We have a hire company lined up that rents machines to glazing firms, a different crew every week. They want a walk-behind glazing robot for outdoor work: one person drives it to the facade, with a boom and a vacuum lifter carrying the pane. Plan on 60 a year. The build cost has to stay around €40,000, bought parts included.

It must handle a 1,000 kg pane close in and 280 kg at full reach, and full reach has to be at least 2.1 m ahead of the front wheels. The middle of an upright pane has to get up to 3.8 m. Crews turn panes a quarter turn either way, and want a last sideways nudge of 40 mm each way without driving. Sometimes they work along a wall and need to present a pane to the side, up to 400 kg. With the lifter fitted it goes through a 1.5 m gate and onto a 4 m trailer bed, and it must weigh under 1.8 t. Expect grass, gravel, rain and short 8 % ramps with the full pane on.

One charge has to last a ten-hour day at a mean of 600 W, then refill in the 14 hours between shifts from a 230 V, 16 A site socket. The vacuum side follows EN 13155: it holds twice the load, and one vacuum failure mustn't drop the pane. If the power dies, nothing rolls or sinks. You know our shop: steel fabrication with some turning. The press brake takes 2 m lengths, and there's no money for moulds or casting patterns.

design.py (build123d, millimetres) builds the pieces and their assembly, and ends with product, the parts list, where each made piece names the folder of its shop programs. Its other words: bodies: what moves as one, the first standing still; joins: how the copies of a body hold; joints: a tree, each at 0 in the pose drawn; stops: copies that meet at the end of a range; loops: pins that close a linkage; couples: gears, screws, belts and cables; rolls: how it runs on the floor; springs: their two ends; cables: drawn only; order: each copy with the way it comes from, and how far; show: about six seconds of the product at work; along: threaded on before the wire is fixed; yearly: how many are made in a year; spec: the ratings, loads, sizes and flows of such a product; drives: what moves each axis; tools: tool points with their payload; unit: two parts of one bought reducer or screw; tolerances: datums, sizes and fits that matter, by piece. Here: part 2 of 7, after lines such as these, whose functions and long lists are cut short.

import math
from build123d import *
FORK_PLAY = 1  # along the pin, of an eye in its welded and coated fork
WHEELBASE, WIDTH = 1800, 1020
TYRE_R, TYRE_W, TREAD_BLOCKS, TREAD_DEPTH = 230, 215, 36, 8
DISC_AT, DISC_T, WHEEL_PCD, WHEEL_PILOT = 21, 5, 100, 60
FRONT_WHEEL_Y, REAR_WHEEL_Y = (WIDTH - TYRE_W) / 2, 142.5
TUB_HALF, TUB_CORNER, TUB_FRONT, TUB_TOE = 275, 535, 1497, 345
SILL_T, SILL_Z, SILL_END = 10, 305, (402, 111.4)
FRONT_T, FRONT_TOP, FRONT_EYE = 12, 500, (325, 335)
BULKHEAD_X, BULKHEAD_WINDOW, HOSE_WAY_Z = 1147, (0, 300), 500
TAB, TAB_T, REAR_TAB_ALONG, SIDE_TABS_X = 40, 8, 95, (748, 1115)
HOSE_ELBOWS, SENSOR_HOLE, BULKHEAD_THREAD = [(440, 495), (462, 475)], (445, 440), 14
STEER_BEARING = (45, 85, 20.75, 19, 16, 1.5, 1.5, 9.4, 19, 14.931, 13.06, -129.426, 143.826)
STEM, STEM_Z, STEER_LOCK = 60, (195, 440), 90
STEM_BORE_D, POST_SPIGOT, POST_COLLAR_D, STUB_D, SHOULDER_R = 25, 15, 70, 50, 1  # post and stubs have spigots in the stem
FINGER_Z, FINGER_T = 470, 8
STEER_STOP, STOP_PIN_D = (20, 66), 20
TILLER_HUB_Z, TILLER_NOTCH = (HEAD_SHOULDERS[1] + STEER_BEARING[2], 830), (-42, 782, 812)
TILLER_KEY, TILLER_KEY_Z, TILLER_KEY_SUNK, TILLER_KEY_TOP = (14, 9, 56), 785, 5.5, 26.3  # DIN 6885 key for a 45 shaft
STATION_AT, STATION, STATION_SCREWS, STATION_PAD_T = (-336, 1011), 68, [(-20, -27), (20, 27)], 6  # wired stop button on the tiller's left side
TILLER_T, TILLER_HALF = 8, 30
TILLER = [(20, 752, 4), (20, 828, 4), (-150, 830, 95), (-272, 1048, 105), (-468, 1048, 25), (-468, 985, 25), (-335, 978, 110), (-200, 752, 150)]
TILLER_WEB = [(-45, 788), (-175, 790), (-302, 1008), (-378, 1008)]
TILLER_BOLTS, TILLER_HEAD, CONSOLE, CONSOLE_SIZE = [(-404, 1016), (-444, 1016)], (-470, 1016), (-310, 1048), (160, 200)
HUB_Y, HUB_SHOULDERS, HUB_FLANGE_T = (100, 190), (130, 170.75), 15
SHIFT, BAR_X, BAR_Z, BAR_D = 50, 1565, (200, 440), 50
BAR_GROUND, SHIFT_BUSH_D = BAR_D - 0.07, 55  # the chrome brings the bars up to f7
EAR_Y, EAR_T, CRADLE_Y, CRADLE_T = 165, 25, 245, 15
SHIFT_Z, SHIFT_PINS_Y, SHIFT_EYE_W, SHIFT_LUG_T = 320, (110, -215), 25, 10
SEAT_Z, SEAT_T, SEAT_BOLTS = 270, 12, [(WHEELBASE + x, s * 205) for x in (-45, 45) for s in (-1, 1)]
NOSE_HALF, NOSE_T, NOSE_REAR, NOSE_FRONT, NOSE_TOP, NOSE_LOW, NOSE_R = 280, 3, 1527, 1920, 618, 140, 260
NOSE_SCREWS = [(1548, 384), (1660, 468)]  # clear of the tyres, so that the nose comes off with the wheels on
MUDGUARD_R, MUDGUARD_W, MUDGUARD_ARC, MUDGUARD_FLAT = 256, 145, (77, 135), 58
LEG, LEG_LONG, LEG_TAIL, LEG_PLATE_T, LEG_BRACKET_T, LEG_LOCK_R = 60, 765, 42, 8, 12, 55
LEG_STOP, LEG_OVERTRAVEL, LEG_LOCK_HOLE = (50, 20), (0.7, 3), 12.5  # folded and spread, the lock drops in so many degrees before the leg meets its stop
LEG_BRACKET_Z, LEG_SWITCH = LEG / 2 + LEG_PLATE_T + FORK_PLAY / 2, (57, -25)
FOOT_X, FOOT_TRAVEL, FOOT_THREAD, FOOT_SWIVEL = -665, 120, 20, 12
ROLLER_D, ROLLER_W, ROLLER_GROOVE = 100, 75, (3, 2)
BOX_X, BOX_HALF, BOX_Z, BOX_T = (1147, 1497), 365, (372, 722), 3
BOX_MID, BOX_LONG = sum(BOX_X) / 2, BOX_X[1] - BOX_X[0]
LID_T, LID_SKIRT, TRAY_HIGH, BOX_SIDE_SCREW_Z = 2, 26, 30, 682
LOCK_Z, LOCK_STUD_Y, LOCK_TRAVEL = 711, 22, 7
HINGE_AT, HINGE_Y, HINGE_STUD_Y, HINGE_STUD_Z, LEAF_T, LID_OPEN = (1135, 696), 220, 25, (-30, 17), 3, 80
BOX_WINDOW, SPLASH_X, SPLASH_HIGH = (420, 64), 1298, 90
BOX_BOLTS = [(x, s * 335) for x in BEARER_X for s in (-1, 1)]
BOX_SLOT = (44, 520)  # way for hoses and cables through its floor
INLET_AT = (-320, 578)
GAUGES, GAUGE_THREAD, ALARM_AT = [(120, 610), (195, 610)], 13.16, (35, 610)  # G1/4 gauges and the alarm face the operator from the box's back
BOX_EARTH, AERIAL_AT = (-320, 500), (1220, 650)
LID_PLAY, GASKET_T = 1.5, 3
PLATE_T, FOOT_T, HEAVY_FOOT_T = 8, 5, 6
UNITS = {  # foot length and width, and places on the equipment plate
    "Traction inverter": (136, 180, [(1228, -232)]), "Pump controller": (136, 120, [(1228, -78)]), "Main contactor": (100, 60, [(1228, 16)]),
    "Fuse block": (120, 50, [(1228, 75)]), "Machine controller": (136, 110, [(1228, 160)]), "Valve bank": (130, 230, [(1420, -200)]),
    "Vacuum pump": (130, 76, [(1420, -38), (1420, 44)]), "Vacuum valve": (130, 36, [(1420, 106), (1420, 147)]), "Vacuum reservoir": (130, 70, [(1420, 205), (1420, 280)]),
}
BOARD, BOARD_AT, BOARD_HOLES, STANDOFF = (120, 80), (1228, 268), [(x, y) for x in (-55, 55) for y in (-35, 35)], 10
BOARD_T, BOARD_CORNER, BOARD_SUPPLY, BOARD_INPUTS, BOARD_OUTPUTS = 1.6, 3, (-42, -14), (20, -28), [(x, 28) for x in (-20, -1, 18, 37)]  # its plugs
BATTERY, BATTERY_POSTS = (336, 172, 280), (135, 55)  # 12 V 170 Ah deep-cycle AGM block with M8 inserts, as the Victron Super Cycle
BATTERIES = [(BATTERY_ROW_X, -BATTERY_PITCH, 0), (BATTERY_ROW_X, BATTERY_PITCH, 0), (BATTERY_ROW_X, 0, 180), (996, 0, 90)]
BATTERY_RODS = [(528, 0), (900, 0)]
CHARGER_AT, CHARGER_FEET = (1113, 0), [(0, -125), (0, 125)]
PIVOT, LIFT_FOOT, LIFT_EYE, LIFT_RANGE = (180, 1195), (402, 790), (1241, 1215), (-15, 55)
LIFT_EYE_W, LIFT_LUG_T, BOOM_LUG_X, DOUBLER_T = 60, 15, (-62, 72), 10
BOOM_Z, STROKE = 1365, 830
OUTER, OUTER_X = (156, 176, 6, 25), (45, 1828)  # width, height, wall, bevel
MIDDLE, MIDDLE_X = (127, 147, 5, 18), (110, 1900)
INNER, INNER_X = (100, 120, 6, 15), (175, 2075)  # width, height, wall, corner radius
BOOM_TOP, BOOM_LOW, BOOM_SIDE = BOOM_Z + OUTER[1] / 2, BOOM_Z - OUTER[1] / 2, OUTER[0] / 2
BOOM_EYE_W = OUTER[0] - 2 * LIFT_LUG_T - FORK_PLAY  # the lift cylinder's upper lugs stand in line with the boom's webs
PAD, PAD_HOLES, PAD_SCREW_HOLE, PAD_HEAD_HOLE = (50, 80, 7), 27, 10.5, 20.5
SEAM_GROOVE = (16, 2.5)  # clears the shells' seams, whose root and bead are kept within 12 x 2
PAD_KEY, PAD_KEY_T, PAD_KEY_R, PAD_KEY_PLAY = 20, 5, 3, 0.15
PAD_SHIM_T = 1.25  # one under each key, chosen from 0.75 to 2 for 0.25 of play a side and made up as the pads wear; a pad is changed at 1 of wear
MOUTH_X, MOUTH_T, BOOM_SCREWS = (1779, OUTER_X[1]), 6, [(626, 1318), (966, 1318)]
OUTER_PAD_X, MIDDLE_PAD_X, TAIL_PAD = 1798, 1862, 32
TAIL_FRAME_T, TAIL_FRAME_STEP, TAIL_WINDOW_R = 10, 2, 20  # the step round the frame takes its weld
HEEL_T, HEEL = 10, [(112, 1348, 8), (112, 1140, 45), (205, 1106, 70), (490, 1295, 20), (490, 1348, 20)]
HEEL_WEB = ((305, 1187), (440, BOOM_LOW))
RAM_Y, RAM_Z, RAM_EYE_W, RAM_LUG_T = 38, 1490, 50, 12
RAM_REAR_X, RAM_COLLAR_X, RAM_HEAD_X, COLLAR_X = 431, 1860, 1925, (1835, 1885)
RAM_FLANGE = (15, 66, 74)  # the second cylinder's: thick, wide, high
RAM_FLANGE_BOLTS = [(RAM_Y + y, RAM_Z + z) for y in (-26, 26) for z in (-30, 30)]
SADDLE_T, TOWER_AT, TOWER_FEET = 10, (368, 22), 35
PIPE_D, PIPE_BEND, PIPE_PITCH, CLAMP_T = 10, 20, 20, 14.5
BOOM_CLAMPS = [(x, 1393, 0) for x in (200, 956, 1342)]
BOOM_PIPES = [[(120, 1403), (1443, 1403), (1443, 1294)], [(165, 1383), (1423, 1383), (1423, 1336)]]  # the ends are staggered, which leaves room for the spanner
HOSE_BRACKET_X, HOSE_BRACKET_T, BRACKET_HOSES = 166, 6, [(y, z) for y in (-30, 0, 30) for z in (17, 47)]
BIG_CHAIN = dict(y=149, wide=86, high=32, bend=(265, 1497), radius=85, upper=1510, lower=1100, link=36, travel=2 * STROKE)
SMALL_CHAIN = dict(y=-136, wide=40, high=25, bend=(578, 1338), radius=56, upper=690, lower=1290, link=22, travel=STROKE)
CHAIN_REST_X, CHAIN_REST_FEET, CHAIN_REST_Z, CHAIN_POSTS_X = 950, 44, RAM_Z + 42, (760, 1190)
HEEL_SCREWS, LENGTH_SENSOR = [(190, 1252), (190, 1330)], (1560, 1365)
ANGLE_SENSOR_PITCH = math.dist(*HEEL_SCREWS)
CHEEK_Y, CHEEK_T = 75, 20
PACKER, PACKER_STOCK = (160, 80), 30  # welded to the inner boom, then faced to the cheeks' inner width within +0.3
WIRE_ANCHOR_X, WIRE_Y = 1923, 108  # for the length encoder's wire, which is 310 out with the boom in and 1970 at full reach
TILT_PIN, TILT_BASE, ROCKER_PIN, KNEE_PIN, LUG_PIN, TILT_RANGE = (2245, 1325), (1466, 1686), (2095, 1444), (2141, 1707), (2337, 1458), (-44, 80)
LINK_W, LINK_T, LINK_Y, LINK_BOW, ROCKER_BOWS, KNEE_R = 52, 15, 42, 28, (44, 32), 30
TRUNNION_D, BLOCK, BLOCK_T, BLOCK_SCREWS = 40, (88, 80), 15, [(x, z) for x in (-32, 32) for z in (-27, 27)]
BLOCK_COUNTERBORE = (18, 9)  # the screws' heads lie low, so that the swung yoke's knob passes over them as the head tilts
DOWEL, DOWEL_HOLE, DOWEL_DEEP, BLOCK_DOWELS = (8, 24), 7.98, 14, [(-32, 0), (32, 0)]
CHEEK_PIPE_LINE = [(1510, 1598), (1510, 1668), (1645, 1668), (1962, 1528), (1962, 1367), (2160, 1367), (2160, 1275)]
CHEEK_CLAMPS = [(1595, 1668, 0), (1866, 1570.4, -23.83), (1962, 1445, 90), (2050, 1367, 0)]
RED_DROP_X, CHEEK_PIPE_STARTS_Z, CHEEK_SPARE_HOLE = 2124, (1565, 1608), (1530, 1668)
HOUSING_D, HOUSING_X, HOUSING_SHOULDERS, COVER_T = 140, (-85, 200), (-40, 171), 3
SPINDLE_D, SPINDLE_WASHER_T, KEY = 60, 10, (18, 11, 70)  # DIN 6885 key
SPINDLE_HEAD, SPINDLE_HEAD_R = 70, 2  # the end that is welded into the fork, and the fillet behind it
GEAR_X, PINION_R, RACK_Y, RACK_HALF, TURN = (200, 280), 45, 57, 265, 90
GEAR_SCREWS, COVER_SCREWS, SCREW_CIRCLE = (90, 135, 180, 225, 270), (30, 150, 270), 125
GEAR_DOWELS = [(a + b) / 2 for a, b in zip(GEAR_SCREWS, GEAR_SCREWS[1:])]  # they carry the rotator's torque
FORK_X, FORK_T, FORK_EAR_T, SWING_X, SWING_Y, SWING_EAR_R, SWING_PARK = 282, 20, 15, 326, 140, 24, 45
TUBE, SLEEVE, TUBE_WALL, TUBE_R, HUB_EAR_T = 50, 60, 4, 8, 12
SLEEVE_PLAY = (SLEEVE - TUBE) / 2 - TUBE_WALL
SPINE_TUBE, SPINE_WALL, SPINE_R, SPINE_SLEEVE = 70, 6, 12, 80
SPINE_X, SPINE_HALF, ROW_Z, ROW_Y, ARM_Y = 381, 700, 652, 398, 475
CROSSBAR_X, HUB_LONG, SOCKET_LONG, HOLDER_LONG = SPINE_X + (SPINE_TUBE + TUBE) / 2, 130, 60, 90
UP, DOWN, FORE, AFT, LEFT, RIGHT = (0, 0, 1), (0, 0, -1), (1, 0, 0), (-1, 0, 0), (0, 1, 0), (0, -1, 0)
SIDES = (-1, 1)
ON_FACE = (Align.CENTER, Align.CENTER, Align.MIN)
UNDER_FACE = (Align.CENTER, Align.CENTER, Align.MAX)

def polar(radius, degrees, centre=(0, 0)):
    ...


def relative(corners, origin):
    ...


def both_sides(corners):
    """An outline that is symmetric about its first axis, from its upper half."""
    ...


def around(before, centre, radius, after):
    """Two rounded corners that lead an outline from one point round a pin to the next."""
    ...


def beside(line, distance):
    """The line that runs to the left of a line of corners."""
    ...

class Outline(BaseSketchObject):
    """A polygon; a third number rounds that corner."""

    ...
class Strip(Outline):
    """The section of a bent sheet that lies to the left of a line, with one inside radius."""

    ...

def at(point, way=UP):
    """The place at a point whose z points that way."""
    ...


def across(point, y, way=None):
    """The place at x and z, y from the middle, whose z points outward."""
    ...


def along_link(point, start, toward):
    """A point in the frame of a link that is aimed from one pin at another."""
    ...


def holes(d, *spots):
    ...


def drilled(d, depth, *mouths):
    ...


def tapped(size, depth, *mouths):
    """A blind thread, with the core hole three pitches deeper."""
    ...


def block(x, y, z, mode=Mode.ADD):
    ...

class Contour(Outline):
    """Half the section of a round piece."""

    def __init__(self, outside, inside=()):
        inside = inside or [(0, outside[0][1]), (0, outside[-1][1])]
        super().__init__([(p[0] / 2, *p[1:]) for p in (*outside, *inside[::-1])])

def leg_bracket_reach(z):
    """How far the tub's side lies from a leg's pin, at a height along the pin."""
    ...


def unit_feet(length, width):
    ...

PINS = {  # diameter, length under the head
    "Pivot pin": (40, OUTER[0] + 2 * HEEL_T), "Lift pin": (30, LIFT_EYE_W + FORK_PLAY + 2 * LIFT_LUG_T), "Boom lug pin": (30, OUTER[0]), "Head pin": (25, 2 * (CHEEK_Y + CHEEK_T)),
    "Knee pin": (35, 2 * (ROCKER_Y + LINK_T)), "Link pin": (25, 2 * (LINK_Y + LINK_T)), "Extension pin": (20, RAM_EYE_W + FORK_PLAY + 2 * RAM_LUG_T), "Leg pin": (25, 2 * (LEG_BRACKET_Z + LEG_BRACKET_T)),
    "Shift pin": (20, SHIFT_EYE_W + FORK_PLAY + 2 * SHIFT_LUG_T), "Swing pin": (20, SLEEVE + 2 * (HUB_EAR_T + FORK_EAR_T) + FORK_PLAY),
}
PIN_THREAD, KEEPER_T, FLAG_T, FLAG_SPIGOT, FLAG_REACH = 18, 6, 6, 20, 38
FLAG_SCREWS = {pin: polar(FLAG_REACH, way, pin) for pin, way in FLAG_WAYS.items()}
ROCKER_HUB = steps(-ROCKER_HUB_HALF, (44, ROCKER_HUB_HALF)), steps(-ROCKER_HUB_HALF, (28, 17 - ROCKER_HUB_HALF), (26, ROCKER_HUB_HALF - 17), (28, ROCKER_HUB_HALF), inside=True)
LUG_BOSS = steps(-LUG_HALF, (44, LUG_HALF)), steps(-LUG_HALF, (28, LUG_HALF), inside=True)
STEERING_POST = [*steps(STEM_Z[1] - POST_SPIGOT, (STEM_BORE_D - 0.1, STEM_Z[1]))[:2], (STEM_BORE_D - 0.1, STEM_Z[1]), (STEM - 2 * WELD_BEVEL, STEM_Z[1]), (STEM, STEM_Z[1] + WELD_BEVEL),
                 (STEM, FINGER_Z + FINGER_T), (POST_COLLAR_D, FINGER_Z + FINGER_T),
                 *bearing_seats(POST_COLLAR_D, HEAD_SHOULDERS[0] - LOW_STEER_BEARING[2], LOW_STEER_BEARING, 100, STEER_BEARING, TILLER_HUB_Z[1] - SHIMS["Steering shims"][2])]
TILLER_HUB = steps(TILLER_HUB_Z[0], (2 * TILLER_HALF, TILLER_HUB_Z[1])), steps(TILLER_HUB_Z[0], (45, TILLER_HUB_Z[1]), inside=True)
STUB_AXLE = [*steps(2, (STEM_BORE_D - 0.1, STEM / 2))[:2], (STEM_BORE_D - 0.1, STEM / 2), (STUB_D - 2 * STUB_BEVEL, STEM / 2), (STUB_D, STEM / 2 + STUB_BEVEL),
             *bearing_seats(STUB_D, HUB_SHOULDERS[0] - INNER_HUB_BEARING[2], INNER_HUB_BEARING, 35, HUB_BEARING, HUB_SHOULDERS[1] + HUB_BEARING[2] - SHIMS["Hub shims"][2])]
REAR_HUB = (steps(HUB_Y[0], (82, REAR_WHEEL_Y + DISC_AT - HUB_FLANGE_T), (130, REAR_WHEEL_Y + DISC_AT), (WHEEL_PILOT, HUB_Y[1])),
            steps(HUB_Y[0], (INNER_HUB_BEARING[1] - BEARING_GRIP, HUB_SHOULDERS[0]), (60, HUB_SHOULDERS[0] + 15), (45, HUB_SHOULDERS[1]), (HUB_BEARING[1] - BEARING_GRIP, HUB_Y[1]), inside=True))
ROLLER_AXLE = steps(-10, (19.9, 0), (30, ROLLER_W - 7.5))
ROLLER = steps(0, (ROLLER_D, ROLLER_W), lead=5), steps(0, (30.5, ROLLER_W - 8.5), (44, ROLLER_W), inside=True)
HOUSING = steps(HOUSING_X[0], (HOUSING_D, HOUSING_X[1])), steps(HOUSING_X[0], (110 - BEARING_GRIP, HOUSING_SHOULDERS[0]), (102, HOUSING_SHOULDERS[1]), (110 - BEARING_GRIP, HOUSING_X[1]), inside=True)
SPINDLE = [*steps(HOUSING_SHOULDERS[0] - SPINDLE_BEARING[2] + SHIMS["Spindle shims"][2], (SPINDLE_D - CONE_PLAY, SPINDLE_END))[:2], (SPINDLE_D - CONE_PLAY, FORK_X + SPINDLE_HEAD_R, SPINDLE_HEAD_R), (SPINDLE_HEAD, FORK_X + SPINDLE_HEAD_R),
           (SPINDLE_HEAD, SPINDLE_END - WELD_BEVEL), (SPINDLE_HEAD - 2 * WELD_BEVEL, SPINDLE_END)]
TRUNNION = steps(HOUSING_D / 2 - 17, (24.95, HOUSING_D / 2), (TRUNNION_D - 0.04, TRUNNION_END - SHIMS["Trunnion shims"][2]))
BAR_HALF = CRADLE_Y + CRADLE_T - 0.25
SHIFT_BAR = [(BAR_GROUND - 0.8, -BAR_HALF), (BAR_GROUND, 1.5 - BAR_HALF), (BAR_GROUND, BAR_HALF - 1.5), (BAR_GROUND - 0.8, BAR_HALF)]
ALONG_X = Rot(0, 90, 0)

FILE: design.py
def make_battery_frame():  # of rubber, which takes up the scatter of the battery cases
    long, wide, _ = BATTERY
    with BuildPart() as frame:
        with BuildSketch():
            Outline(both_sides([(TUB_CORNER + 6, TUB_HALF - SILL_T, 4), (905, TUB_HALF - SILL_T, 4), (905, 185, 4), (CHARGER_AT[0] - 25.5, 185, 4)]))
            with Locations(BATTERIES[2][:2]):
                Rectangle(long, 2 * BATTERIES[1][1] + wide, mode=Mode.SUBTRACT)
            with Locations(BATTERIES[3][:2]):
                Rectangle(wide, long, mode=Mode.SUBTRACT)
            holes(10, BATTERY_RODS[1])
        extrude(amount=8)
    return frame.part


def make_battery_clamp():
    x = BATTERIES[0][0]
    with BuildPart() as clamp:
        with BuildSketch():
            Outline(both_sides([(BATTERY_RODS[0][0] - 16, 20, 6), (x - 20, 20, 10), (x - 20, 220, 6), (x + 20, 220, 6), (x + 20, 20, 10), (1060, 20, 6)]))
            holes(9, *BATTERY_RODS)
        extrude(amount=5)
    return clamp.part


# ---------------------------------------------------------------- equipment box

HINGE_STUDS_Y = [s * HINGE_Y + k * HINGE_STUD_Y for s in SIDES for k in SIDES]
LID_HALF, LID_TOP = BOX_LONG / 2 + LID_T + LID_PLAY, BOX_Z[1] + 2 * LID_T


def make_box_shell():
    high = BOX_Z[1] - BOX_Z[0]
    with BuildPart() as shell:
        with BuildSketch(Plane.YZ):
            Strip([(-BOX_HALF, high), (-BOX_HALF, 0), (BOX_HALF, 0), (BOX_HALF, high)], BOX_T, BOX_T)
        extrude(amount=BOX_LONG / 2 - BOX_T, both=True)
        with BuildSketch():
            with Locations(*relative(BOX_BOLTS, (BOX_MID, 0))):
                Circle(4.5)
            RectangleRounded(*BOX_SLOT, 15)
        extrude(amount=BOX_T, mode=Mode.SUBTRACT)
        drilled(9, BOX_T, *(across((0, BOX_SIDE_SCREW_Z - BOX_Z[0]), s * BOX_HALF) for s in SIDES))
        drilled(12.5, BOX_T, across((AERIAL_AT[0] - BOX_MID, AERIAL_AT[1] - BOX_Z[0]), BOX_HALF))
    return shell.part


def make_box_wall(rear):
    with BuildPart() as wall:
        with BuildSketch(Plane.YZ):
            Outline([(-BOX_HALF, BOX_Z[1]), (-BOX_HALF, BOX_Z[0], 2 * BOX_T), (BOX_HALF, BOX_Z[0], 2 * BOX_T), (BOX_HALF, BOX_Z[1])])
            if rear:
                holes(5, *((y, HINGE_AT[1] + HINGE_STUD_Z[0]) for y in HINGE_STUDS_Y))
                holes(20, INLET_AT, ALARM_AT)
                holes(5.5, BOX_EARTH, *((y, z + s * 35) for y, z in (INLET_AT, ALARM_AT) for s in SIDES))
                holes(13.5, *GAUGES)
                with Locations((0, HOSE_WAY_Z)):
                    RectangleRounded(*BOX_WINDOW, 20, mode=Mode.SUBTRACT)
            else:
                holes(9, (0, LOCK_Z))
        extrude(amount=BOX_T / 2, both=True)
    return wall.part


def pan_sections(length, width, high):
    """The two crossing channels of a folded pan, each with the half length over which it runs."""
    for plane, span, run in ((Plane.XZ, length, width), (Plane.YZ, width, length)):
        with BuildSketch(plane) as section:
            Strip([(-span / 2, high), (-span / 2, 0), (span / 2, 0), (span / 2, high)], LID_T, LID_T)
        yield section.sketch, run / 2 - 2 * LID_T


def make_box_lid():
    """Drawn upside down."""
    sections = list(pan_sections(2 * LID_HALF, 2 * (BOX_HALF + LID_T + LID_PLAY), LID_SKIRT))
    with BuildPart() as lid:
        for section, run in sections:
            extrude(section, amount=run, both=True)
        drilled(5, LID_T, *(at((-LID_HALF, y, LID_TOP - HINGE_AT[1] - HINGE_STUD_Z[1]), AFT) for y in HINGE_STUDS_Y))
        drilled(5, LID_T, *(at((LID_HALF, s * LOCK_STUD_Y, LID_TOP - LOCK_Z), FORE) for s in SIDES))
        drilled(9, LID_T, at((LID_HALF, 0, LID_TOP - LOCK_Z), FORE))
    return lid.part


def make_window_guard():  # keeps hoses and cables off the cut edge
    wide, high = BOX_WINDOW
    with BuildPart() as guard:
        with BuildSketch(Plane.YZ):
            RectangleRounded(wide + 30, high + 30, 30)
            RectangleRounded(wide - 10, high - 10, 15, mode=Mode.SUBTRACT)
        extrude(amount=4)
    return guard.part


def make_splash_wall():  # parts the oil from the electrics
    half = BOX_HALF - 12
    with BuildPart() as wall:
        with BuildSketch(Plane.YZ):
            Outline([(-half, 0), (half, 0), (half, SPLASH_HIGH, 10), (-half, SPLASH_HIGH, 10)])
        extrude(amount=1, both=True)
    return wall.part


def make_lid_gasket():  # closed-cell EPDM, drawn free; the box's rim squeezes it by a third
    with BuildPart() as gasket:
        with BuildSketch():
            RectangleRounded(BOX_LONG, 2 * BOX_HALF, 3)
            RectangleRounded(BOX_LONG - 24, 2 * BOX_HALF - 24, 6, mode=Mode.SUBTRACT)
        extrude(amount=-GASKET_T)
    return gasket.part


def make_lid_tray():
    sections = list(pan_sections(BOX_LONG - 10, 2 * BOX_HALF - 10, TRAY_HIGH))
    with BuildPart() as tray:
        for section, run in sections:
            extrude(section, amount=run, both=True)
    return tray.part


def make_equipment_plate():
    with BuildPart() as plate:
        with BuildSketch():
            RectangleRounded(BOX_LONG - 16, 2 * BOX_HALF - 20, 8)
            RectangleRounded(*BOX_SLOT, 15, mode=Mode.SUBTRACT)
            holes(9, *relative(BOX_BOLTS, (BOX_MID, 0)))
            holes(6, *((x + dx - BOX_MID, y + dy) for length, width, spots in UNITS.values() for x, y in spots for dx, dy in unit_feet(length, width)))
            holes(3, *((BOARD_AT[0] + x - BOX_MID, BOARD_AT[1] + y) for x, y in BOARD_HOLES))
        extrude(amount=PLATE_T)
    return plate.part


def make_driver_board():
    with BuildPart() as board:
        with BuildSketch():
            RectangleRounded(*BOARD, BOARD_CORNER)
            holes(3.2, *BOARD_HOLES)
        extrude(amount=BOARD_T)
    return board.part


# ---------------------------------------------------------------- side shift and nose

def make_shift_ear():
    wall = TUB_FRONT + FRONT_T - BAR_X
    half = (BAR_Z[1] - BAR_Z[0]) / 2
    with BuildPart() as ear:
        with BuildSketch(Plane.XZ):
            Outline(both_sides([(wall, half + 48), (48, half + 48, 48), (48, half - 48, 48), (wall + 24, half - 48, 15)]))
            holes(SHIFT_BUSH_D, (0, half), (0, -half))
        extrude(amount=EAR_T / 2, both=True)
    return ear.part


def make_shift_lug():
    reach = BAR_X - TUB_FRONT - FRONT_T
    with BuildPart() as lug:
        with BuildSketch():
            Outline([(-reach, 44), (-reach, -22), *around((-reach, -22), (0, 0), 22, (-reach, 44))])
            holes(20, (0, 0))
        extrude(amount=SHIFT_LUG_T / 2, both=True)
    return lug.part


def make_cradle_lug():
    reach = CRADLE_Y + SHIFT_PINS_Y[1]
    with BuildPart() as lug:
        with BuildSketch():
            Outline([(-24, -reach), (24, -reach), *around((24, -reach), (0, 0), 22, (-24, -reach))])
            holes(20, (0, 0))
        extrude(amount=SHIFT_LUG_T / 2, both=True)
    return lug.part


def make_cradle_side():
    with BuildPart() as side:
        with BuildSketch(Plane.XZ):
            Outline([(1520, 152, 20), (1740, 152, 20), (1740, SEAT_Z, 20), (1880, SEAT_Z, 10), (1880, 390, 40), (1790, 488, 30), (1520, 488, 20)])
            holes(BAR_D, *((BAR_X, z) for z in BAR_Z))
            holes(9, *NOSE_SCREWS)
        extrude(amount=CRADLE_T / 2, both=True)
    return side.part


def make_cradle_tie():
    with BuildPart() as tie:
        with BuildSketch():
            Rectangle(56, 2 * CRADLE_Y)
        extrude(amount=12)
    return tie.part


def make_axle_seat():
    with BuildPart() as seat:
        with BuildSketch():
            inboard = CRADLE_Y - SEAT_BOLTS[1][1]
            Outline([(-70, inboard), (-70, -30, 10), (70, -30, 10), (70, inboard)])
            holes(12, *((x - WHEELBASE, 0) for x, _ in SEAT_BOLTS[::2]))
        extrude(amount=SEAT_T)
    return seat.part


def make_shift_bar():
    with BuildPart() as bar:
        with BuildSketch(Plane.XZ):
            Contour(SHIFT_BAR)
        revolve(axis=Axis.Z)
        tapped(12, 24, at((0, 0, BAR_HALF)), at((0, 0, -BAR_HALF), DOWN))
    return bar.part


NOSE_GAP = NOSE_HALF - NOSE_T - CRADLE_Y - CRADLE_T


def make_nose_spacer():
    with BuildPart() as spacer:
        Cylinder(12.5, NOSE_GAP, align=ON_FACE)
        drilled(8, NOSE_GAP, (0, 0, NOSE_GAP))
    return spacer.part


def make_nose_top():
    with BuildPart() as top:
        with BuildSketch(Plane.XZ):
            Strip([(NOSE_FRONT, NOSE_LOW), (NOSE_FRONT, NOSE_TOP), (NOSE_REAR, NOSE_TOP)], NOSE_T, NOSE_R - NOSE_T)
        extrude(amount=NOSE_HALF, both=True)
    return top.part


def make_nose_side():
    front, top = NOSE_FRONT - NOSE_T, NOSE_TOP - NOSE_T
    with BuildPart() as side:
        with BuildSketch(Plane.XZ):
            Outline([(NOSE_REAR, top), (NOSE_REAR, 370, 20), (1590, 280, 20), (1850, 280, 20), (1850, NOSE_LOW, 8), (front, NOSE_LOW), (front, top, NOSE_R - NOSE_T)])
            holes(9, *NOSE_SCREWS)
        extrude(amount=NOSE_T / 2, both=True)
    return side.part


def make_mudguard_left():
    first, last = MUDGUARD_ARC
    tangent = MUDGUARD_R * math.tan(math.radians(last - first) / 2)
    start, end = polar(MUDGUARD_FLAT, last + 90, polar(MUDGUARD_R, last)), polar(MUDGUARD_FLAT, first - 90, polar(MUDGUARD_R, first))
    with BuildPart() as guard:
        with BuildSketch(Plane.XZ):
            Strip([start, polar(tangent, first + 90, polar(MUDGUARD_R, first)), end], NOSE_T, MUDGUARD_R)
        extrude(amount=-MUDGUARD_W)
        outer = guard.edges().filter_by(GeomType.LINE).group_by(Axis.Y)[-1]
        fillet([e for e in outer if abs(e.length - NOSE_T) < 0.01], MUDGUARD_FLAT - 8)
    return guard.part


def make_mudguard_right():
    with BuildPart() as guard:
        add(make_mudguard_left().mirror(Plane.XZ))
    return guard.part


def make_gearcase_guard():
    with BuildPart() as guard:
        with BuildSketch(Plane.XZ):
            Strip([(-170, 0), (0, 0), (0, 62)], 4, 4)
        extrude(amount=80, both=True)
    return guard.part


# ---------------------------------------------------------------- steering

def make_steering_stem():
    with BuildPart() as stem:
        with BuildSketch(Plane.XY.offset(STEM_Z[0] - TYRE_R)):
            Rectangle(STEM, STEM)
        extrude(amount=STEM_Z[1] - STEM_Z[0])
        drilled(STEM_BORE_D, STEM, across((0, 0), STEM / 2))
        floor = STEM_Z[1] - TYRE_R - POST_SPIGOT - 1
        drilled(STEM_BORE_D, POST_SPIGOT + 1, (0, 0, STEM_Z[1] - TYRE_R))
        with Locations((0, 0, floor)):
            Cone(0, STEM_BORE_D / 2, 0.3 * STEM_BORE_D, align=UNDER_FACE, mode=Mode.SUBTRACT)  # the drill's point
    return stem.part


def make_steering_post():
    with BuildPart() as post:
        with BuildSketch(Plane.XZ):
            Contour(STEERING_POST)
        revolve(axis=Axis.Z)
        tapped(12, 22, (0, 0, STEERING_POST[-1][1]))
        with BuildSketch(Plane((TILLER_KEY_SUNK - STEER_BEARING[0] / 2, 0, TILLER_KEY_Z), UP, AFT)):
            SlotOverall(TILLER_KEY[2], TILLER_KEY[0])
        extrude(amount=TILLER_KEY[1], mode=Mode.SUBTRACT)
    return post.part


def make_steering_finger():
    half = STEER_STOP[0] - STOP_PIN_D / 2
    with BuildPart() as finger:
        with BuildSketch():
            Circle(42)
            Outline(both_sides([(0, half), (-80, half, 4)]))
            holes(STEM + 0.4, (0, 0))
        extrude(amount=FINGER_T)
    return finger.part


def make_stub_axle():
    with BuildPart() as axle:
        with BuildSketch(Plane.XZ):
            Contour(STUB_AXLE)
        revolve(axis=Axis.Z)
        tapped(10, 20, (0, 0, STUB_AXLE[-1][1]))
    return axle.part


def make_rear_hub():
    with BuildPart() as hub:
        with BuildSketch(Plane.XZ):
            Contour(*REAR_HUB)
        revolve(axis=Axis.Z)
        drilled(12, HUB_FLANGE_T, *((*polar(WHEEL_PCD / 2, 30 + 90 * k), REAR_WHEEL_Y + DISC_AT) for k in range(4)))
    return hub.part


def make_tiller_hub():
    with BuildPart() as hub:
        with BuildSketch(Plane.XZ):
            Contour(*TILLER_HUB)
        revolve(axis=Axis.Z)
        block((0, TILLER_KEY_TOP), (-TILLER_KEY[0] / 2, TILLER_KEY[0] / 2), TILLER_HUB_Z, Mode.SUBTRACT)
    return hub.part


def make_tiller_plate():
    with BuildPart() as plate:
        with BuildSketch(Plane.XZ):
            Outline(TILLER)
            x, low, high = TILLER_NOTCH
            Outline([(TILLER_HALF, low), (TILLER_HALF, high), (x, high, 6), (x, low, 6)], mode=Mode.SUBTRACT)
            holes(11, *TILLER_BOLTS)
        extrude(amount=TILLER_T / 2, both=True)
    return plate.part


def make_tiller_web():
    with BuildPart() as web:
        with BuildSketch(Plane.XZ):
            Strip(TILLER_WEB, 3, 100)
        extrude(amount=TILLER_HALF, both=True)
    return web.part


def make_station_pad():
    with BuildPart() as pad:
        with BuildSketch():
            RectangleRounded(STATION - 4, STATION, 5)
            holes(4, *STATION_SCREWS)
        extrude(amount=-STATION_PAD_T)
    return pad.part


def make_console_cradle():
    """A cross whose four ends are bent up round the console."""
    with BuildPart() as cradle:
        for plane, span, half in zip((Plane.XZ, Plane.YZ), CONSOLE_SIZE, (TILLER_HALF + TILLER_T, 20)):
            with BuildSketch(plane):
                Strip([(-span / 2 - 4, 25), (-span / 2 - 4, 0), (span / 2 + 4, 0), (span / 2 + 4, 25)], 3, 3)
            extrude(amount=half, both=True)
    return cradle.part


# ---------------------------------------------------------------- support legs

def make_leg_bracket_top():
    wall = leg_bracket_reach(LEG_BRACKET_Z)
    with BuildPart() as bracket:
        with BuildSketch():
            Outline([(85, wall), (-85, wall), (-85, -20, 30), (-25, -LEG_LOCK_R - 22, 25), (25, -LEG_LOCK_R - 22, 25), (85, -20, 30)])
            holes(25, (0, 0))
            holes(20, (0, -LEG_LOCK_R))
            holes(12, (LEG_SWITCH[0], -LEG_SWITCH[1]))
        extrude(amount=LEG_BRACKET_T / 2, both=True)
    return bracket.part


def make_leg_bracket_low():
    wall = leg_bracket_reach(-LEG_BRACKET_Z - LEG_BRACKET_T)
    with BuildPart() as bracket:
        with BuildSketch():
            Outline([(70, wall), (-70, wall), *around((-70, wall), (0, 0), 48, (70, wall))])
            holes(25, (0, 0))
        extrude(amount=LEG_BRACKET_T / 2, both=True)
    return bracket.part


def leg_stop_corner():
    """How far behind and inboard of the pin the stop begins. The spread leg's tail meets its end, and the folded leg its far corner."""
    folded, spread = map(math.radians, LEG_OVERTRAVEL)
    behind = LEG_TAIL * math.sin(spread) + LEG / 2 * math.cos(spread)
    return behind, (LEG / 2 + (behind + LEG_STOP[0]) * math.sin(folded)) / math.cos(folded)


def make_leg_stop():
    with BuildPart() as stop:
        Box(*LEG_STOP, 2 * LEG_BRACKET_Z)
    return stop.part

def make_leg_tube():
    with BuildPart() as tube:
        with BuildSketch(Plane.YZ.offset(LEG_TAIL)):
            RectangleRounded(LEG, LEG, TUBE_R)
            RectangleRounded(LEG - 2 * TUBE_WALL, LEG - 2 * TUBE_WALL, TUBE_R - TUBE_WALL, mode=Mode.SUBTRACT)
        extrude(amount=-LEG_LONG - LEG_TAIL)
        drilled(25, LEG, (0, 0, LEG / 2))
        drilled(FOOT_THREAD + 1, LEG, (FOOT_X, 0, LEG / 2))
    return tube.part


def make_leg_quadrant():
    with BuildPart() as quadrant:
        with BuildSketch():
            Outline([(LEG_TAIL - 4, LEG / 2 - 6, 4), (-95, LEG / 2 - 6, 4), (-95, -20, 20), (-45, -LEG_LOCK_R - 17, 30), (LEG / 2 - 6, -LEG_LOCK_R - 17, 15), (LEG_TAIL - 4, -20, 15)])
            holes(25, (0, 0))
            holes(LEG_LOCK_HOLE, (0, -LEG_LOCK_R), (-LEG_LOCK_R, 0))
        extrude(amount=LEG_PLATE_T / 2, both=True)
    return quadrant.part


def make_leg_cap():
    with BuildPart() as cap:
        with BuildSketch():
            RectangleRounded(LEG, LEG, TUBE_R)
            holes(20.2, (0, 0))
        extrude(amount=10)
    return cap.part


def make_foot_pad():
    with BuildPart() as pad:
        with BuildSketch():
            RectangleRounded(60, 42, 5)
            holes(FOOT_THREAD, (0, 0))
        extrude(amount=-15)
    return pad.part


def make_roller_axle():
    with BuildPart() as axle:
        with BuildSketch(Plane.XZ):
            Contour(ROLLER_AXLE)
        revolve(axis=Axis.Z)
        tapped(8, PIN_THREAD, (0, 0, ROLLER_AXLE[-1][1]))
    return axle.part


def make_leg_roller():
    with BuildPart() as roller:
        with BuildSketch(Plane.XZ):
            Contour(*ROLLER)
            with Locations((ROLLER_D / 2, ROLLER_W / 2)):
                Rectangle(2 * ROLLER_GROOVE[1], ROLLER_GROOVE[0], mode=Mode.SUBTRACT)
        revolve(axis=Axis.Z)
    return roller.part


# ---------------------------------------------------------------- boom

def pad_seats(section, x, inset=0):
    """The four places of wear pads round a section: left, right, top, bottom. z points out of the wall, x along the boom."""
    wide, high = section[0] / 2 - inset, section[1] / 2 - inset
    return [Plane((x, y * wide, z * high), FORE, (0, y, z)).location for y, z in ((1, 0), (-1, 0), (0, 1), (0, -1))]


def pad_screws(section, x, inset=0):
    return [seat * Pos(0, s * PAD_HOLES, 0) for seat in pad_seats(section, x, inset) for s in SIDES]


def boom_shell_section(section, x, side=1):
    wide, high, wall, bevel = section[0] / 2, section[1] / 2, *section[2:]
    line = [(0, -high), (wide - bevel, -high), (wide, bevel - high), (wide, high - bevel), (wide - bevel, high), (0, high)]
    with BuildSketch(Plane.YZ.offset(x)) as sketch:
        Strip([(side * y, side * z) for y, z in line], wall, wall + 2)
    return sketch.sketch


def octagon(section, grow=0):
    wide, high, bevel = section[0] / 2 + grow, section[1] / 2 + grow, section[3] + 0.6 * grow
    return both_sides([(wide, high - bevel), (wide - bevel, high), (bevel - wide, high), (-wide, high - bevel)])


def make_outer_shell_left():
    section = boom_shell_section(OUTER, OUTER_X[0])
    with BuildPart() as shell:
        extrude(section, amount=OUTER_X[1] - OUTER_X[0], dir=FORE)
        drilled(PAD_SCREW_HOLE, OUTER[2], *pad_screws(OUTER, OUTER_PAD_X))
        drilled(5, OUTER[2], *(across((LENGTH_SENSOR[0] + dx, LENGTH_SENSOR[1] - BOOM_Z + dz), BOOM_SIDE) for dx, dz in unit_feet(110, 80)))
    return shell.part


def make_outer_shell_right():
    section = boom_shell_section(OUTER, OUTER_X[0], -1)
    with BuildPart() as shell:
        extrude(section, amount=OUTER_X[1] - OUTER_X[0], dir=FORE)
        drilled(PAD_SCREW_HOLE, OUTER[2], *pad_screws(OUTER, OUTER_PAD_X))
        drilled(6, OUTER[2], *(across((x, z - BOOM_Z), -BOOM_SIDE) for x, z, _ in BOOM_CLAMPS))
        drilled(5, OUTER[2], *(across((x, z - BOOM_Z), -BOOM_SIDE) for x, z in BOOM_SCREWS))
    return shell.part


def make_middle_shell():
    section = boom_shell_section(MIDDLE, MIDDLE_X[0])
    with BuildPart() as shell:
        extrude(section, amount=MIDDLE_X[1] - MIDDLE_X[0], dir=FORE)
        drilled(PAD_SCREW_HOLE, MIDDLE[2], *pad_screws(MIDDLE, MIDDLE_PAD_X), *pad_screws(MIDDLE, MIDDLE_X[0] + TAIL_PAD))
    return shell.part


def make_tail_frame():  # keeps the middle section's open end in shape under its tail pads; their screws and the inner section's are reached through it
    wide, high, wall, _ = INNER
    with BuildPart() as frame:
        with BuildSketch(Plane.YZ):
            Outline([(*c, 10) for c in octagon(MIDDLE, -TAIL_FRAME_STEP)])
            RectangleRounded(wide - 2 * wall, high - 2 * wall, TAIL_WINDOW_R, mode=Mode.SUBTRACT)
        extrude(amount=-TAIL_FRAME_T)
    return frame.part


def make_inner_boom():
    wide, high, wall, radius = INNER
    with BuildPart() as boom:
        with BuildSketch(Plane.YZ.offset(INNER_X[0])):
            RectangleRounded(wide, high, radius)
            RectangleRounded(wide - 2 * wall, high - 2 * wall, radius - wall, mode=Mode.SUBTRACT)
        extrude(amount=INNER_X[1] - INNER_X[0])
        drilled(PAD_SCREW_HOLE, wall, *pad_screws(INNER, INNER_X[0] + TAIL_PAD))
    return boom.part


def make_mouth_collar():
    wide, high, bevel = BOOM_SIDE, OUTER[1] / 2, OUTER[3]
    half = [(wide, high - bevel - 8), (wide, bevel - high), (wide - bevel, -high)]
    with BuildPart() as collar:
        with BuildSketch(Plane.YZ.offset(MOUTH_X[0])):
            Strip([*half, *((-y, z) for y, z in half[::-1])], MOUTH_T, 2 * OUTER[2] + 2)
        extrude(amount=MOUTH_X[1] - MOUTH_X[0])
        drilled(PAD_HEAD_HOLE, MOUTH_T, *pad_screws(OUTER, OUTER_PAD_X, -MOUTH_T))
    return collar.part


def pad_outline():
    window = PAD_KEY + 2 * PAD_KEY_PLAY
    with BuildSketch() as outline:
        Rectangle(*PAD[:2])
        with Locations(*((0, s * PAD_HOLES) for s in SIDES)):
            RectangleRounded(window, window, PAD_KEY_R, mode=Mode.SUBTRACT)
    return outline.sketch


def seam_groove(z0, z1):
    block((-PAD[0] / 2, PAD[0] / 2), (-SEAM_GROOVE[0] / 2, SEAM_GROOVE[0] / 2), (z0, z1), Mode.SUBTRACT)


def make_mouth_pad():  # grooved behind for its own section's root, and in front for the bead of the section that slides on it
    outline = pad_outline()
    with BuildPart() as pad:
        extrude(outline, amount=-PAD[2])
        seam_groove(-SEAM_GROOVE[1], 0)
        seam_groove(-PAD[2], SEAM_GROOVE[1] - PAD[2])
    return pad.part


def make_tail_pad():  # grooved for the root that it slides along; the bead behind it is dressed flush
    outline = pad_outline()
    with BuildPart() as pad:
        extrude(outline, amount=PAD[2])
        seam_groove(PAD[2] - SEAM_GROOVE[1], PAD[2])
    return pad.part


def make_pad_key():
    with BuildPart() as key:
        with BuildSketch():
            RectangleRounded(PAD_KEY, PAD_KEY, PAD_KEY_R)
            holes(10, (0, 0))
        extrude(amount=PAD_KEY_T)
    return key.part


def make_pad_shim():  # under half a pad, beside the seam
    with BuildPart() as shim:
        with BuildSketch():
            Rectangle(PAD[0], PAD[1] - 2 * PAD_HOLES)
            holes(PAD_SCREW_HOLE, (0, 0))
        extrude(amount=PAD_SHIM_T)
    return shim.part


CAP_SCREW_Y = BOOM_SIDE - OUTER[2] - TAB / 2


def make_boom_cap():  # it comes off for the tail pads
    with BuildPart() as cap:
        with BuildSketch(Plane.YZ):
            Outline([(*c, 12) for c in octagon(OUTER, -2)])
            holes(6, *((s * CAP_SCREW_Y, 0) for s in SIDES))
        extrude(amount=-4)
    return cap.part


def make_heel_plate():
    with BuildPart() as heel:
        with BuildSketch(Plane.XZ):
            Outline(relative(HEEL, PIVOT))
            holes(40, (0, 0))
            holes(5, *relative(HEEL_SCREWS, PIVOT))
            holes(8, *relative([FLAG_SCREWS[PIVOT]], PIVOT))
        extrude(amount=HEEL_T / 2, both=True)
    return heel.part


def make_chart_plate():
    with BuildPart() as plate:
        with BuildSketch(Plane.XZ):
            RectangleRounded(66, 96, 3)
            holes(5.5, *((0, s * math.dist(*HEEL_SCREWS) / 2) for s in SIDES))
        extrude(amount=1.5)
    return plate.part


def make_heel_web():
    with BuildPart() as web:
        with BuildSketch():
            Rectangle(math.dist(*HEEL_WEB), OUTER[0], align=(Align.MIN, Align.CENTER))
        extrude(amount=-8)
    return web.part


def make_lift_boom_lug():
    """Its top meets the boom's bevel in a V, which the weld fills."""
    rear, front = ((x, BOOM_LOW + OUTER[3] - LIFT_LUG_T - LIFT_EYE[1]) for x in BOOM_LUG_X)
    with BuildPart() as lug:
        with BuildSketch(Plane.XZ):
            Outline([front, rear, *around(rear, (0, 0), 33, front)])
            holes(30, (0, 0))
            holes(8, *relative([FLAG_SCREWS[LIFT_EYE]], LIFT_EYE))
        extrude(amount=LIFT_LUG_T / 2, both=True)
    return lug.part


def make_lug_doubler():
    with BuildPart() as doubler:
        with BuildSketch():
            Rectangle(BOOM_LUG_X[1] - BOOM_LUG_X[0], BOOM_EYE_W + FORK_PLAY)
        extrude(amount=-DOUBLER_T)
    return doubler.part


def make_saddle():
    with BuildPart() as saddle:
        with BuildSketch():
            Outline([(318, -10, 8), (395, -77, 15), (464, -77, 5), (464, 48, 8), (318, 48, 8)])
            holes(5, *((TOWER_AT[0] + s * TOWER_FEET, TOWER_AT[1]) for s in SIDES))
        extrude(amount=SADDLE_T)
    return saddle.part


def make_ram_lug():
    low = BOOM_TOP + SADDLE_T - RAM_Z
    with BuildPart() as lug:
        with BuildSketch(Plane.XZ):
            Outline([(-28, low), (28, low), *around((28, low), (0, 0), 23, (-28, low))])
            holes(20, (0, 0))
        extrude(amount=RAM_LUG_T / 2, both=True)
    return lug.part


def make_hose_bracket():
    with BuildPart() as bracket:
        with BuildSketch(Plane.YZ):
            Outline([(-46, 0), (46, 0), (46, 63, 12), (-46, 63, 12)])
            holes(BULKHEAD_THREAD + 0.5, *BRACKET_HOSES)
        extrude(amount=HOSE_BRACKET_T)
    return bracket.part


def chain_tab(chain, run):
    """x and z of the middle of a chain's end tab, on the face that it is screwed down on."""
    if run == "lower":
        return chain[run] + 20, chain["bend"][1] - chain["radius"] - chain["high"] / 2
    return chain[run] + 20, chain["bend"][1] + chain["radius"] + chain["high"] / 2 * (1 if chain is SMALL_CHAIN else -1)


def chain_screws(chain):
    return [chain["y"] + s * chain["wide"] / 4 for s in SIDES]


def chain_edge(chain):
    """How far from the boom's middle a tray reaches under its chain."""
    return abs(chain["y"]) + chain["wide"] / 2 + 4


def make_big_chain_tray():
    x = chain_tab(BIG_CHAIN, "lower")[0]
    with BuildPart() as tray:
        with BuildSketch(Plane.YZ.offset(230)):
            Strip([(chain_edge(BIG_CHAIN), 0), (BOOM_SIDE, 0), (BOOM_SIDE, -38)], 3, 3)
        extrude(amount=x + 30 - 230)
        drilled(6.6, 3, *((x, y, 0) for y in chain_screws(BIG_CHAIN)))
    return tray.part


def make_small_chain_tray():
    x = chain_tab(SMALL_CHAIN, "lower")[0]
    with BuildPart() as tray:
        with BuildSketch(Plane.YZ.offset(585)):
            Strip([(-chain_edge(SMALL_CHAIN), -3), (-BOOM_SIDE, -3), (-BOOM_SIDE, 43)], 3, 3)
        extrude(amount=x + 22 - 585)
        drilled(6.6, 3, *((x, y, 0) for y in chain_screws(SMALL_CHAIN)))
    return tray.part


def make_chain_bracket():
    with BuildPart() as bracket:
        with BuildSketch(Plane.YZ):
            Strip([(0, 118), (0, -5), (chain_edge(BIG_CHAIN) - CHEEK_Y - CHEEK_T, -5)], 5, 5)
        extrude(amount=24, both=True)
        drilled(6.6, 5, *((0, y - CHEEK_Y - CHEEK_T, 0) for y in chain_screws(BIG_CHAIN)))
    return bracket.part


def make_chain_rest():
    high = chain_tab(BIG_CHAIN, "upper")[1] - CHAIN_REST_Z - 4
    half = [(CHAIN_REST_FEET + 14, 0), (30, 0), (14, high)]
    with BuildPart() as rest:
        with BuildSketch(Plane.XZ.offset(10)):
            Strip([*((-x, z) for x, z in half), *half[::-1]], 2, 2)
        extrude(amount=RAM_Y - chain_edge(BIG_CHAIN) - 10)
        drilled(6.6, 2, *((s * CHAIN_REST_FEET, 0, 2) for s in SIDES))
    return rest.part


def make_chain_post():
    high = chain_tab(BIG_CHAIN, "upper")[1] - CHAIN_REST_Z - 4
    with BuildPart() as post:
        with BuildSketch(Plane.YZ):
            Strip([(-10, 0), (20, 0), (20, high), (chain_edge(BIG_CHAIN) - RAM_Y, high)], 2, 2)
        extrude(amount=11, both=True)
        drilled(6.6, 2, (0, 0, 2))
    return post.part


def make_collar_frame():
    half = CHEEK_Y - 1
    with BuildPart() as frame:
        with BuildSketch(Plane.YZ):
            z, slot = RAM_Z - BOOM_Z, 16
            Outline([(-half, -88, 25), (half, -88, 25), (half, z + 42, 5), (RAM_Y + slot, z + 42), (RAM_Y + slot, z - slot, slot), (RAM_Y - slot, z - slot, slot),
                     (RAM_Y - slot, z + 42), (-5, z + 42, 10), (-30, z + 12, 10), (-half, z + 12, 8)])
            Outline(octagon(MIDDLE, 0.15), mode=Mode.SUBTRACT)
            holes(9, *relative(RAM_FLANGE_BOLTS, (0, BOOM_Z)))
        extrude(amount=MIDDLE_X[1] - COLLAR_X[1])
    return frame.part


def make_collar_ear():
    rear, front = (x - RAM_COLLAR_X for x in COLLAR_X)
    with BuildPart() as ear:
        with BuildSketch(Plane.XZ):
            Outline([(rear, -58, 5), (front, -58), (front, RAM_Z - BOOM_Z + front, front), (rear, RAM_Z - BOOM_Z + front, front)])
            holes(20, (0, RAM_Z - BOOM_Z))
            holes(PAD_HEAD_HOLE, *((MIDDLE_PAD_X - RAM_COLLAR_X, s * PAD_HOLES) for s in SIDES))
        extrude(amount=RAM_LUG_T / 2, both=True)
    return ear.part


def make_collar_plate():  # it rises to the second cylinder's flange, as a gusset behind the frame
    rear, front = (x - RAM_COLLAR_X for x in COLLAR_X)
    top = RAM_Z - BOOM_Z - RAM_FLANGE[2] / 2 - 2
    with BuildPart() as plate:
        with BuildSketch(Plane.XZ):
            Outline([(rear, -58, 5), (front, -58), (front, top), (0, top, 5), (rear, 58, 5)])
            holes(PAD_HEAD_HOLE, *((MIDDLE_PAD_X - RAM_COLLAR_X, s * PAD_HOLES) for s in SIDES))
        extrude(amount=RAM_LUG_T / 2, both=True)
    return plate.part


def make_collar_lug():
    rear, front = (x - RAM_COLLAR_X for x in COLLAR_X)
    low = BOOM_Z + MIDDLE[1] / 2 - RAM_Z
    with BuildPart() as lug:
        with BuildSketch(Plane.XZ):
            Outline([(rear, low), (front, low), (front, front, 8), (rear, front, front)])
            holes(20, (0, 0))
        extrude(amount=RAM_LUG_T / 2, both=True)
    return lug.part


CHEEK_PIPES = [beside(CHEEK_PIPE_LINE, PIPE_PITCH / 2), [*beside(CHEEK_PIPE_LINE, -PIPE_PITCH / 2)[:-2], *((RED_DROP_X, z) for _, z in beside(CHEEK_PIPE_LINE, -PIPE_PITCH / 2)[-2:])]]
CHEEK_PIPES = [[(line[0][0], z), *line[1:]] for line, z in zip(CHEEK_PIPES, CHEEK_PIPE_STARTS_Z)]
PIPE_LINES = dict(zip(("Extension pipe upper", "Extension pipe lower", "Vacuum pipe blue", "Vacuum pipe red"),
                      ([(x, 0, z) for x, z in relative(line, line[0])] for line in (*BOOM_PIPES, *CHEEK_PIPES))))


def make_pipe(name):
    line = PIPE_LINES[name]
    with BuildPart() as pipe:
        with BuildLine():
            FilletPolyline(*line, radius=PIPE_BEND)
        with BuildSketch(Plane(line[0], z_dir=line[1])):
            Circle(PIPE_D / 2)
            holes(PIPE_D - 3, (0, 0))
        sweep()
    return pipe.part


# ---------------------------------------------------------------- head

CHEEK_PINS = [TILT_BASE, ROCKER_PIN, (RAM_HEAD_X, RAM_Z)]


def make_cheek():
    x, z = TILT_PIN
    slot = TRUNNION_D / 2 + 1
    corners = [(1903, 1312, 5), (1956, 1312, 10), (1992, 1244, 10), (2020, 1278, 8), (2306, 1278, 12), (2339, 1312, 12), (2339, 1345, 12), (2288, 1394, 5), (x + slot, 1394),
               (x + slot, z - slot, slot), (x - slot, z - slot, slot), (x - slot, 1426, 4), (1975, 1582, 200), (1677, 1718, 90),
               *around((1677, 1718), TILT_BASE, 33, (1655, 1647)), (1655, 1647, 70), (1888, 1524, 40), (1888, 1458, 10), (1903, 1440, 10)]
    with BuildPart() as cheek:
        with BuildSketch(Plane.XZ):
            Outline(relative(corners, TILT_PIN))
            holes(25, *relative(CHEEK_PINS, TILT_PIN))
            holes(8, *relative([FLAG_SCREWS[pin] for pin in CHEEK_PINS], TILT_PIN))
            holes(DOWEL_HOLE, *BLOCK_DOWELS)
            holes(10, *BLOCK_SCREWS)
            holes(6, *relative([*(c[:2] for c in CHEEK_CLAMPS), CHEEK_SPARE_HOLE], TILT_PIN))
        extrude(amount=CHEEK_T / 2, both=True)
    return cheek.part


def make_cheek_packer():
    with BuildPart() as packer:
        with BuildSketch(Plane.XZ):
            Rectangle(*PACKER)
        extrude(amount=(CHEEK_Y - INNER[0] / 2) / 2, both=True)
    return packer.part


def make_wire_anchor():
    cheek = CHEEK_Y + CHEEK_T - WIRE_Y
    with BuildPart() as anchor:
        with BuildSketch():
            Outline([(-15, cheek), (15, cheek), (15, 10, 9), (-15, 10, 9)])
            holes(6, (0, 0))
        extrude(amount=2.5, both=True)
    return anchor.part


def make_trunnion_block():
    with BuildPart() as bearing:
        with BuildSketch():
            RectangleRounded(*BLOCK, 8)
            holes(44, (0, 0))
            holes(11, *BLOCK_SCREWS)
            holes(DOWEL_HOLE, *BLOCK_DOWELS)
        extrude(amount=BLOCK_T)
        drilled(*BLOCK_COUNTERBORE, *((x, y, BLOCK_T) for x, y in BLOCK_SCREWS))
    return bearing.part


def make_rocker():
    length = math.dist(ROCKER_PIN, KNEE_PIN)
    with BuildPart() as rocker:
        with BuildSketch(Plane.XZ):
            for bow in ROCKER_BOWS:  # a crescent, widest where it bends most
                SlotArc(Edge.make_three_point_arc((0, 0), (length / 2, bow), (length, 0)), LINK_W - 2)
            Circle(32)
            with Locations((length, 0)):
                Circle(KNEE_R)
            holes(44.4, (0, 0))
            holes(PINS["Knee pin"][0], (length, 0))
            holes(8, along_link(FLAG_SCREWS[KNEE_PIN], ROCKER_PIN, KNEE_PIN))
        extrude(amount=LINK_T / 2, both=True)
    return rocker.part


def make_rocker_hub():
    with BuildPart() as hub:
        with BuildSketch(Plane.XZ):
            Contour(*ROCKER_HUB)
        revolve(axis=Axis.Z)
    return hub.part


def make_tilt_link():
    length = math.dist(KNEE_PIN, LUG_PIN)
    with BuildPart() as link:
        with BuildSketch(Plane.XZ):
            SlotArc(Edge.make_three_point_arc((0, 0), (length / 2, LINK_BOW), (length, 0)), LINK_W)
            Circle(KNEE_R)
            holes(39, (0, 0))
            holes(25, (length, 0))
            holes(8, along_link(FLAG_SCREWS[LUG_PIN], KNEE_PIN, LUG_PIN))
        extrude(amount=LINK_T / 2, both=True)
    return link.part


def on_housing(x, degrees, way):
    """A place on the screw circle of the rotator's housing; the angle runs from y to z."""
    return at((x, *polar(SCREW_CIRCLE / 2, degrees)), way)


HOSE_BLOCK_SCREWS_X = (-58, -22)


def make_rotator_housing():
    """Turned about z, which is the head's x."""
    own = ALONG_X.inverse()
    with BuildPart() as housing:
        with BuildSketch(Plane.XZ):
            Contour(*HOUSING)
        revolve(axis=Axis.Z)
        drilled(25, 25, *(across((0, 0), s * HOUSING_D / 2) for s in SIDES))
        tapped(8, 16, *(own * on_housing(HOUSING_X[1], a, FORE) for a in GEAR_SCREWS))
        drilled(DOWEL_HOLE, DOWEL_DEEP, *(own * on_housing(HOUSING_X[1], a, FORE) for a in GEAR_DOWELS))
        tapped(6, 12, *(own * on_housing(HOUSING_X[0], a, AFT) for a in COVER_SCREWS))
        tapped(6, 8, *(own * at((x, 0, -HOUSING_D / 2), DOWN) for x in HOSE_BLOCK_SCREWS_X))
    return housing.part


def make_rotator_cover():
    with BuildPart() as cover:
        with BuildSketch(Plane.YZ):
            Circle(HOUSING_D / 2)
            holes(6.6, *(polar(SCREW_CIRCLE / 2, a) for a in COVER_SCREWS))
            holes(5, *((0, s * ANGLE_SENSOR_PITCH / 2) for s in SIDES))  # for the tilt sensor's studs
        extrude(amount=-COVER_T)
    return cover.part


def make_trunnion():
    with BuildPart() as trunnion:
        with BuildSketch(Plane.XZ):
            Contour(TRUNNION)
        revolve(axis=Axis.Z)
        tapped(8, PIN_THREAD, (0, 0, TRUNNION[-1][1]))
    return trunnion.part


def make_carrier_lug():
    pin, low = relative([LUG_PIN], TILT_PIN)[0], HOUSING_D / 2
    with BuildPart() as lug:
        with BuildSketch(Plane.XZ):
            Outline([(-10, low), (85, low), *around((85, low), pin, 33, (-10, low))])
            holes(44.4, pin)
        extrude(amount=10, both=True)
    return lug.part


def make_lug_boss():
    with BuildPart() as boss:
        with BuildSketch(Plane.XZ):
            Contour(*LUG_BOSS)
        revolve(axis=Axis.Z)
    return boss.part


KEY_X, KEY_SUNK = sum(GEAR_X) / 2, 7


def make_spindle():
    with BuildPart() as spindle:
        with BuildSketch(Plane.XZ):
            Contour(SPINDLE)
        revolve(axis=Axis.Z)
        tapped(16, 28, at((0, 0, SPINDLE[0][1]), DOWN))
        with BuildSketch(Plane((KEY_SUNK - SPINDLE_D / 2, 0, KEY_X), UP, AFT)):
            SlotOverall(KEY[2], KEY[0])
        extrude(amount=KEY[1], mode=Mode.SUBTRACT)
    return spindle.part


FORK_EAR_Z = SLEEVE / 2 + HUB_EAR_T + FORK_PLAY / 2


def make_fork_back():
    with BuildPart() as back:
        with BuildSketch(Plane.YZ):
            RectangleRounded(2 * (SWING_Y + SWING_EAR_R), 2 * (FORK_EAR_Z + FORK_EAR_T + 6), 6)
            holes(SPINDLE_HEAD + 0.3, (0, 0))
        extrude(amount=FORK_T)
    return back.part


def make_fork_ear():
    # With hinge pin and lock pin changed over the yoke swings the other way; the front holes park it
    back, edge = FORK_X + FORK_T - SWING_X, SWING_Y + SWING_EAR_R
    with BuildPart() as ear:
        with BuildSketch():
            Outline(both_sides([(back, edge), (SWING_PARK + 20, edge, 20), (SWING_PARK + 20, SWING_Y - 22, 20), (13, SWING_Y - 28, 15), (13, 10)]))
            holes(20, *((x, s * SWING_Y) for x in (0, SWING_PARK) for s in SIDES))
            holes(12, (0, 0))  # for the swing switch
        extrude(amount=FORK_EAR_T / 2, both=True)
    return ear.part


SOCKET_Y = (SPINE_SLEEVE + SOCKET_LONG) / 2


def make_hub_ear():
    spine, edge, r, half = SPINE_X + SLEEVE_PLAY - SWING_X, SWING_Y + SWING_EAR_R, SWING_EAR_R, SPINE_SLEEVE / 2
    with BuildPart() as ear:
        with BuildSketch():
            Outline(both_sides([(-r, edge, r), (r, edge, 8), (r, SWING_Y - 20, 15), (spine + 20, half + SOCKET_LONG - 6, 10), (spine + 20, half + 0.2), (spine - half, half + 0.2)]))
            holes(20, *((0, s * y) for y in (SWING_Y, SWING_Y - SWING_PARK) for s in SIDES))
        extrude(amount=HUB_EAR_T / 2, both=True)
    return ear.part


def square_tube(size, wall=TUBE_WALL, radius=TUBE_R):
    with BuildSketch() as section:
        RectangleRounded(size, size, radius)
        RectangleRounded(size - 2 * wall, size - 2 * wall, radius - wall, mode=Mode.SUBTRACT)
    return section.sketch


def make_sleeve(size, length):
    """The tube inside lies against one wall, and is welded all round at the sleeve's ends."""
    section = square_tube(size)
    with BuildPart() as sleeve:
        extrude(section, amount=length / 2, both=True)
    return sleeve.part
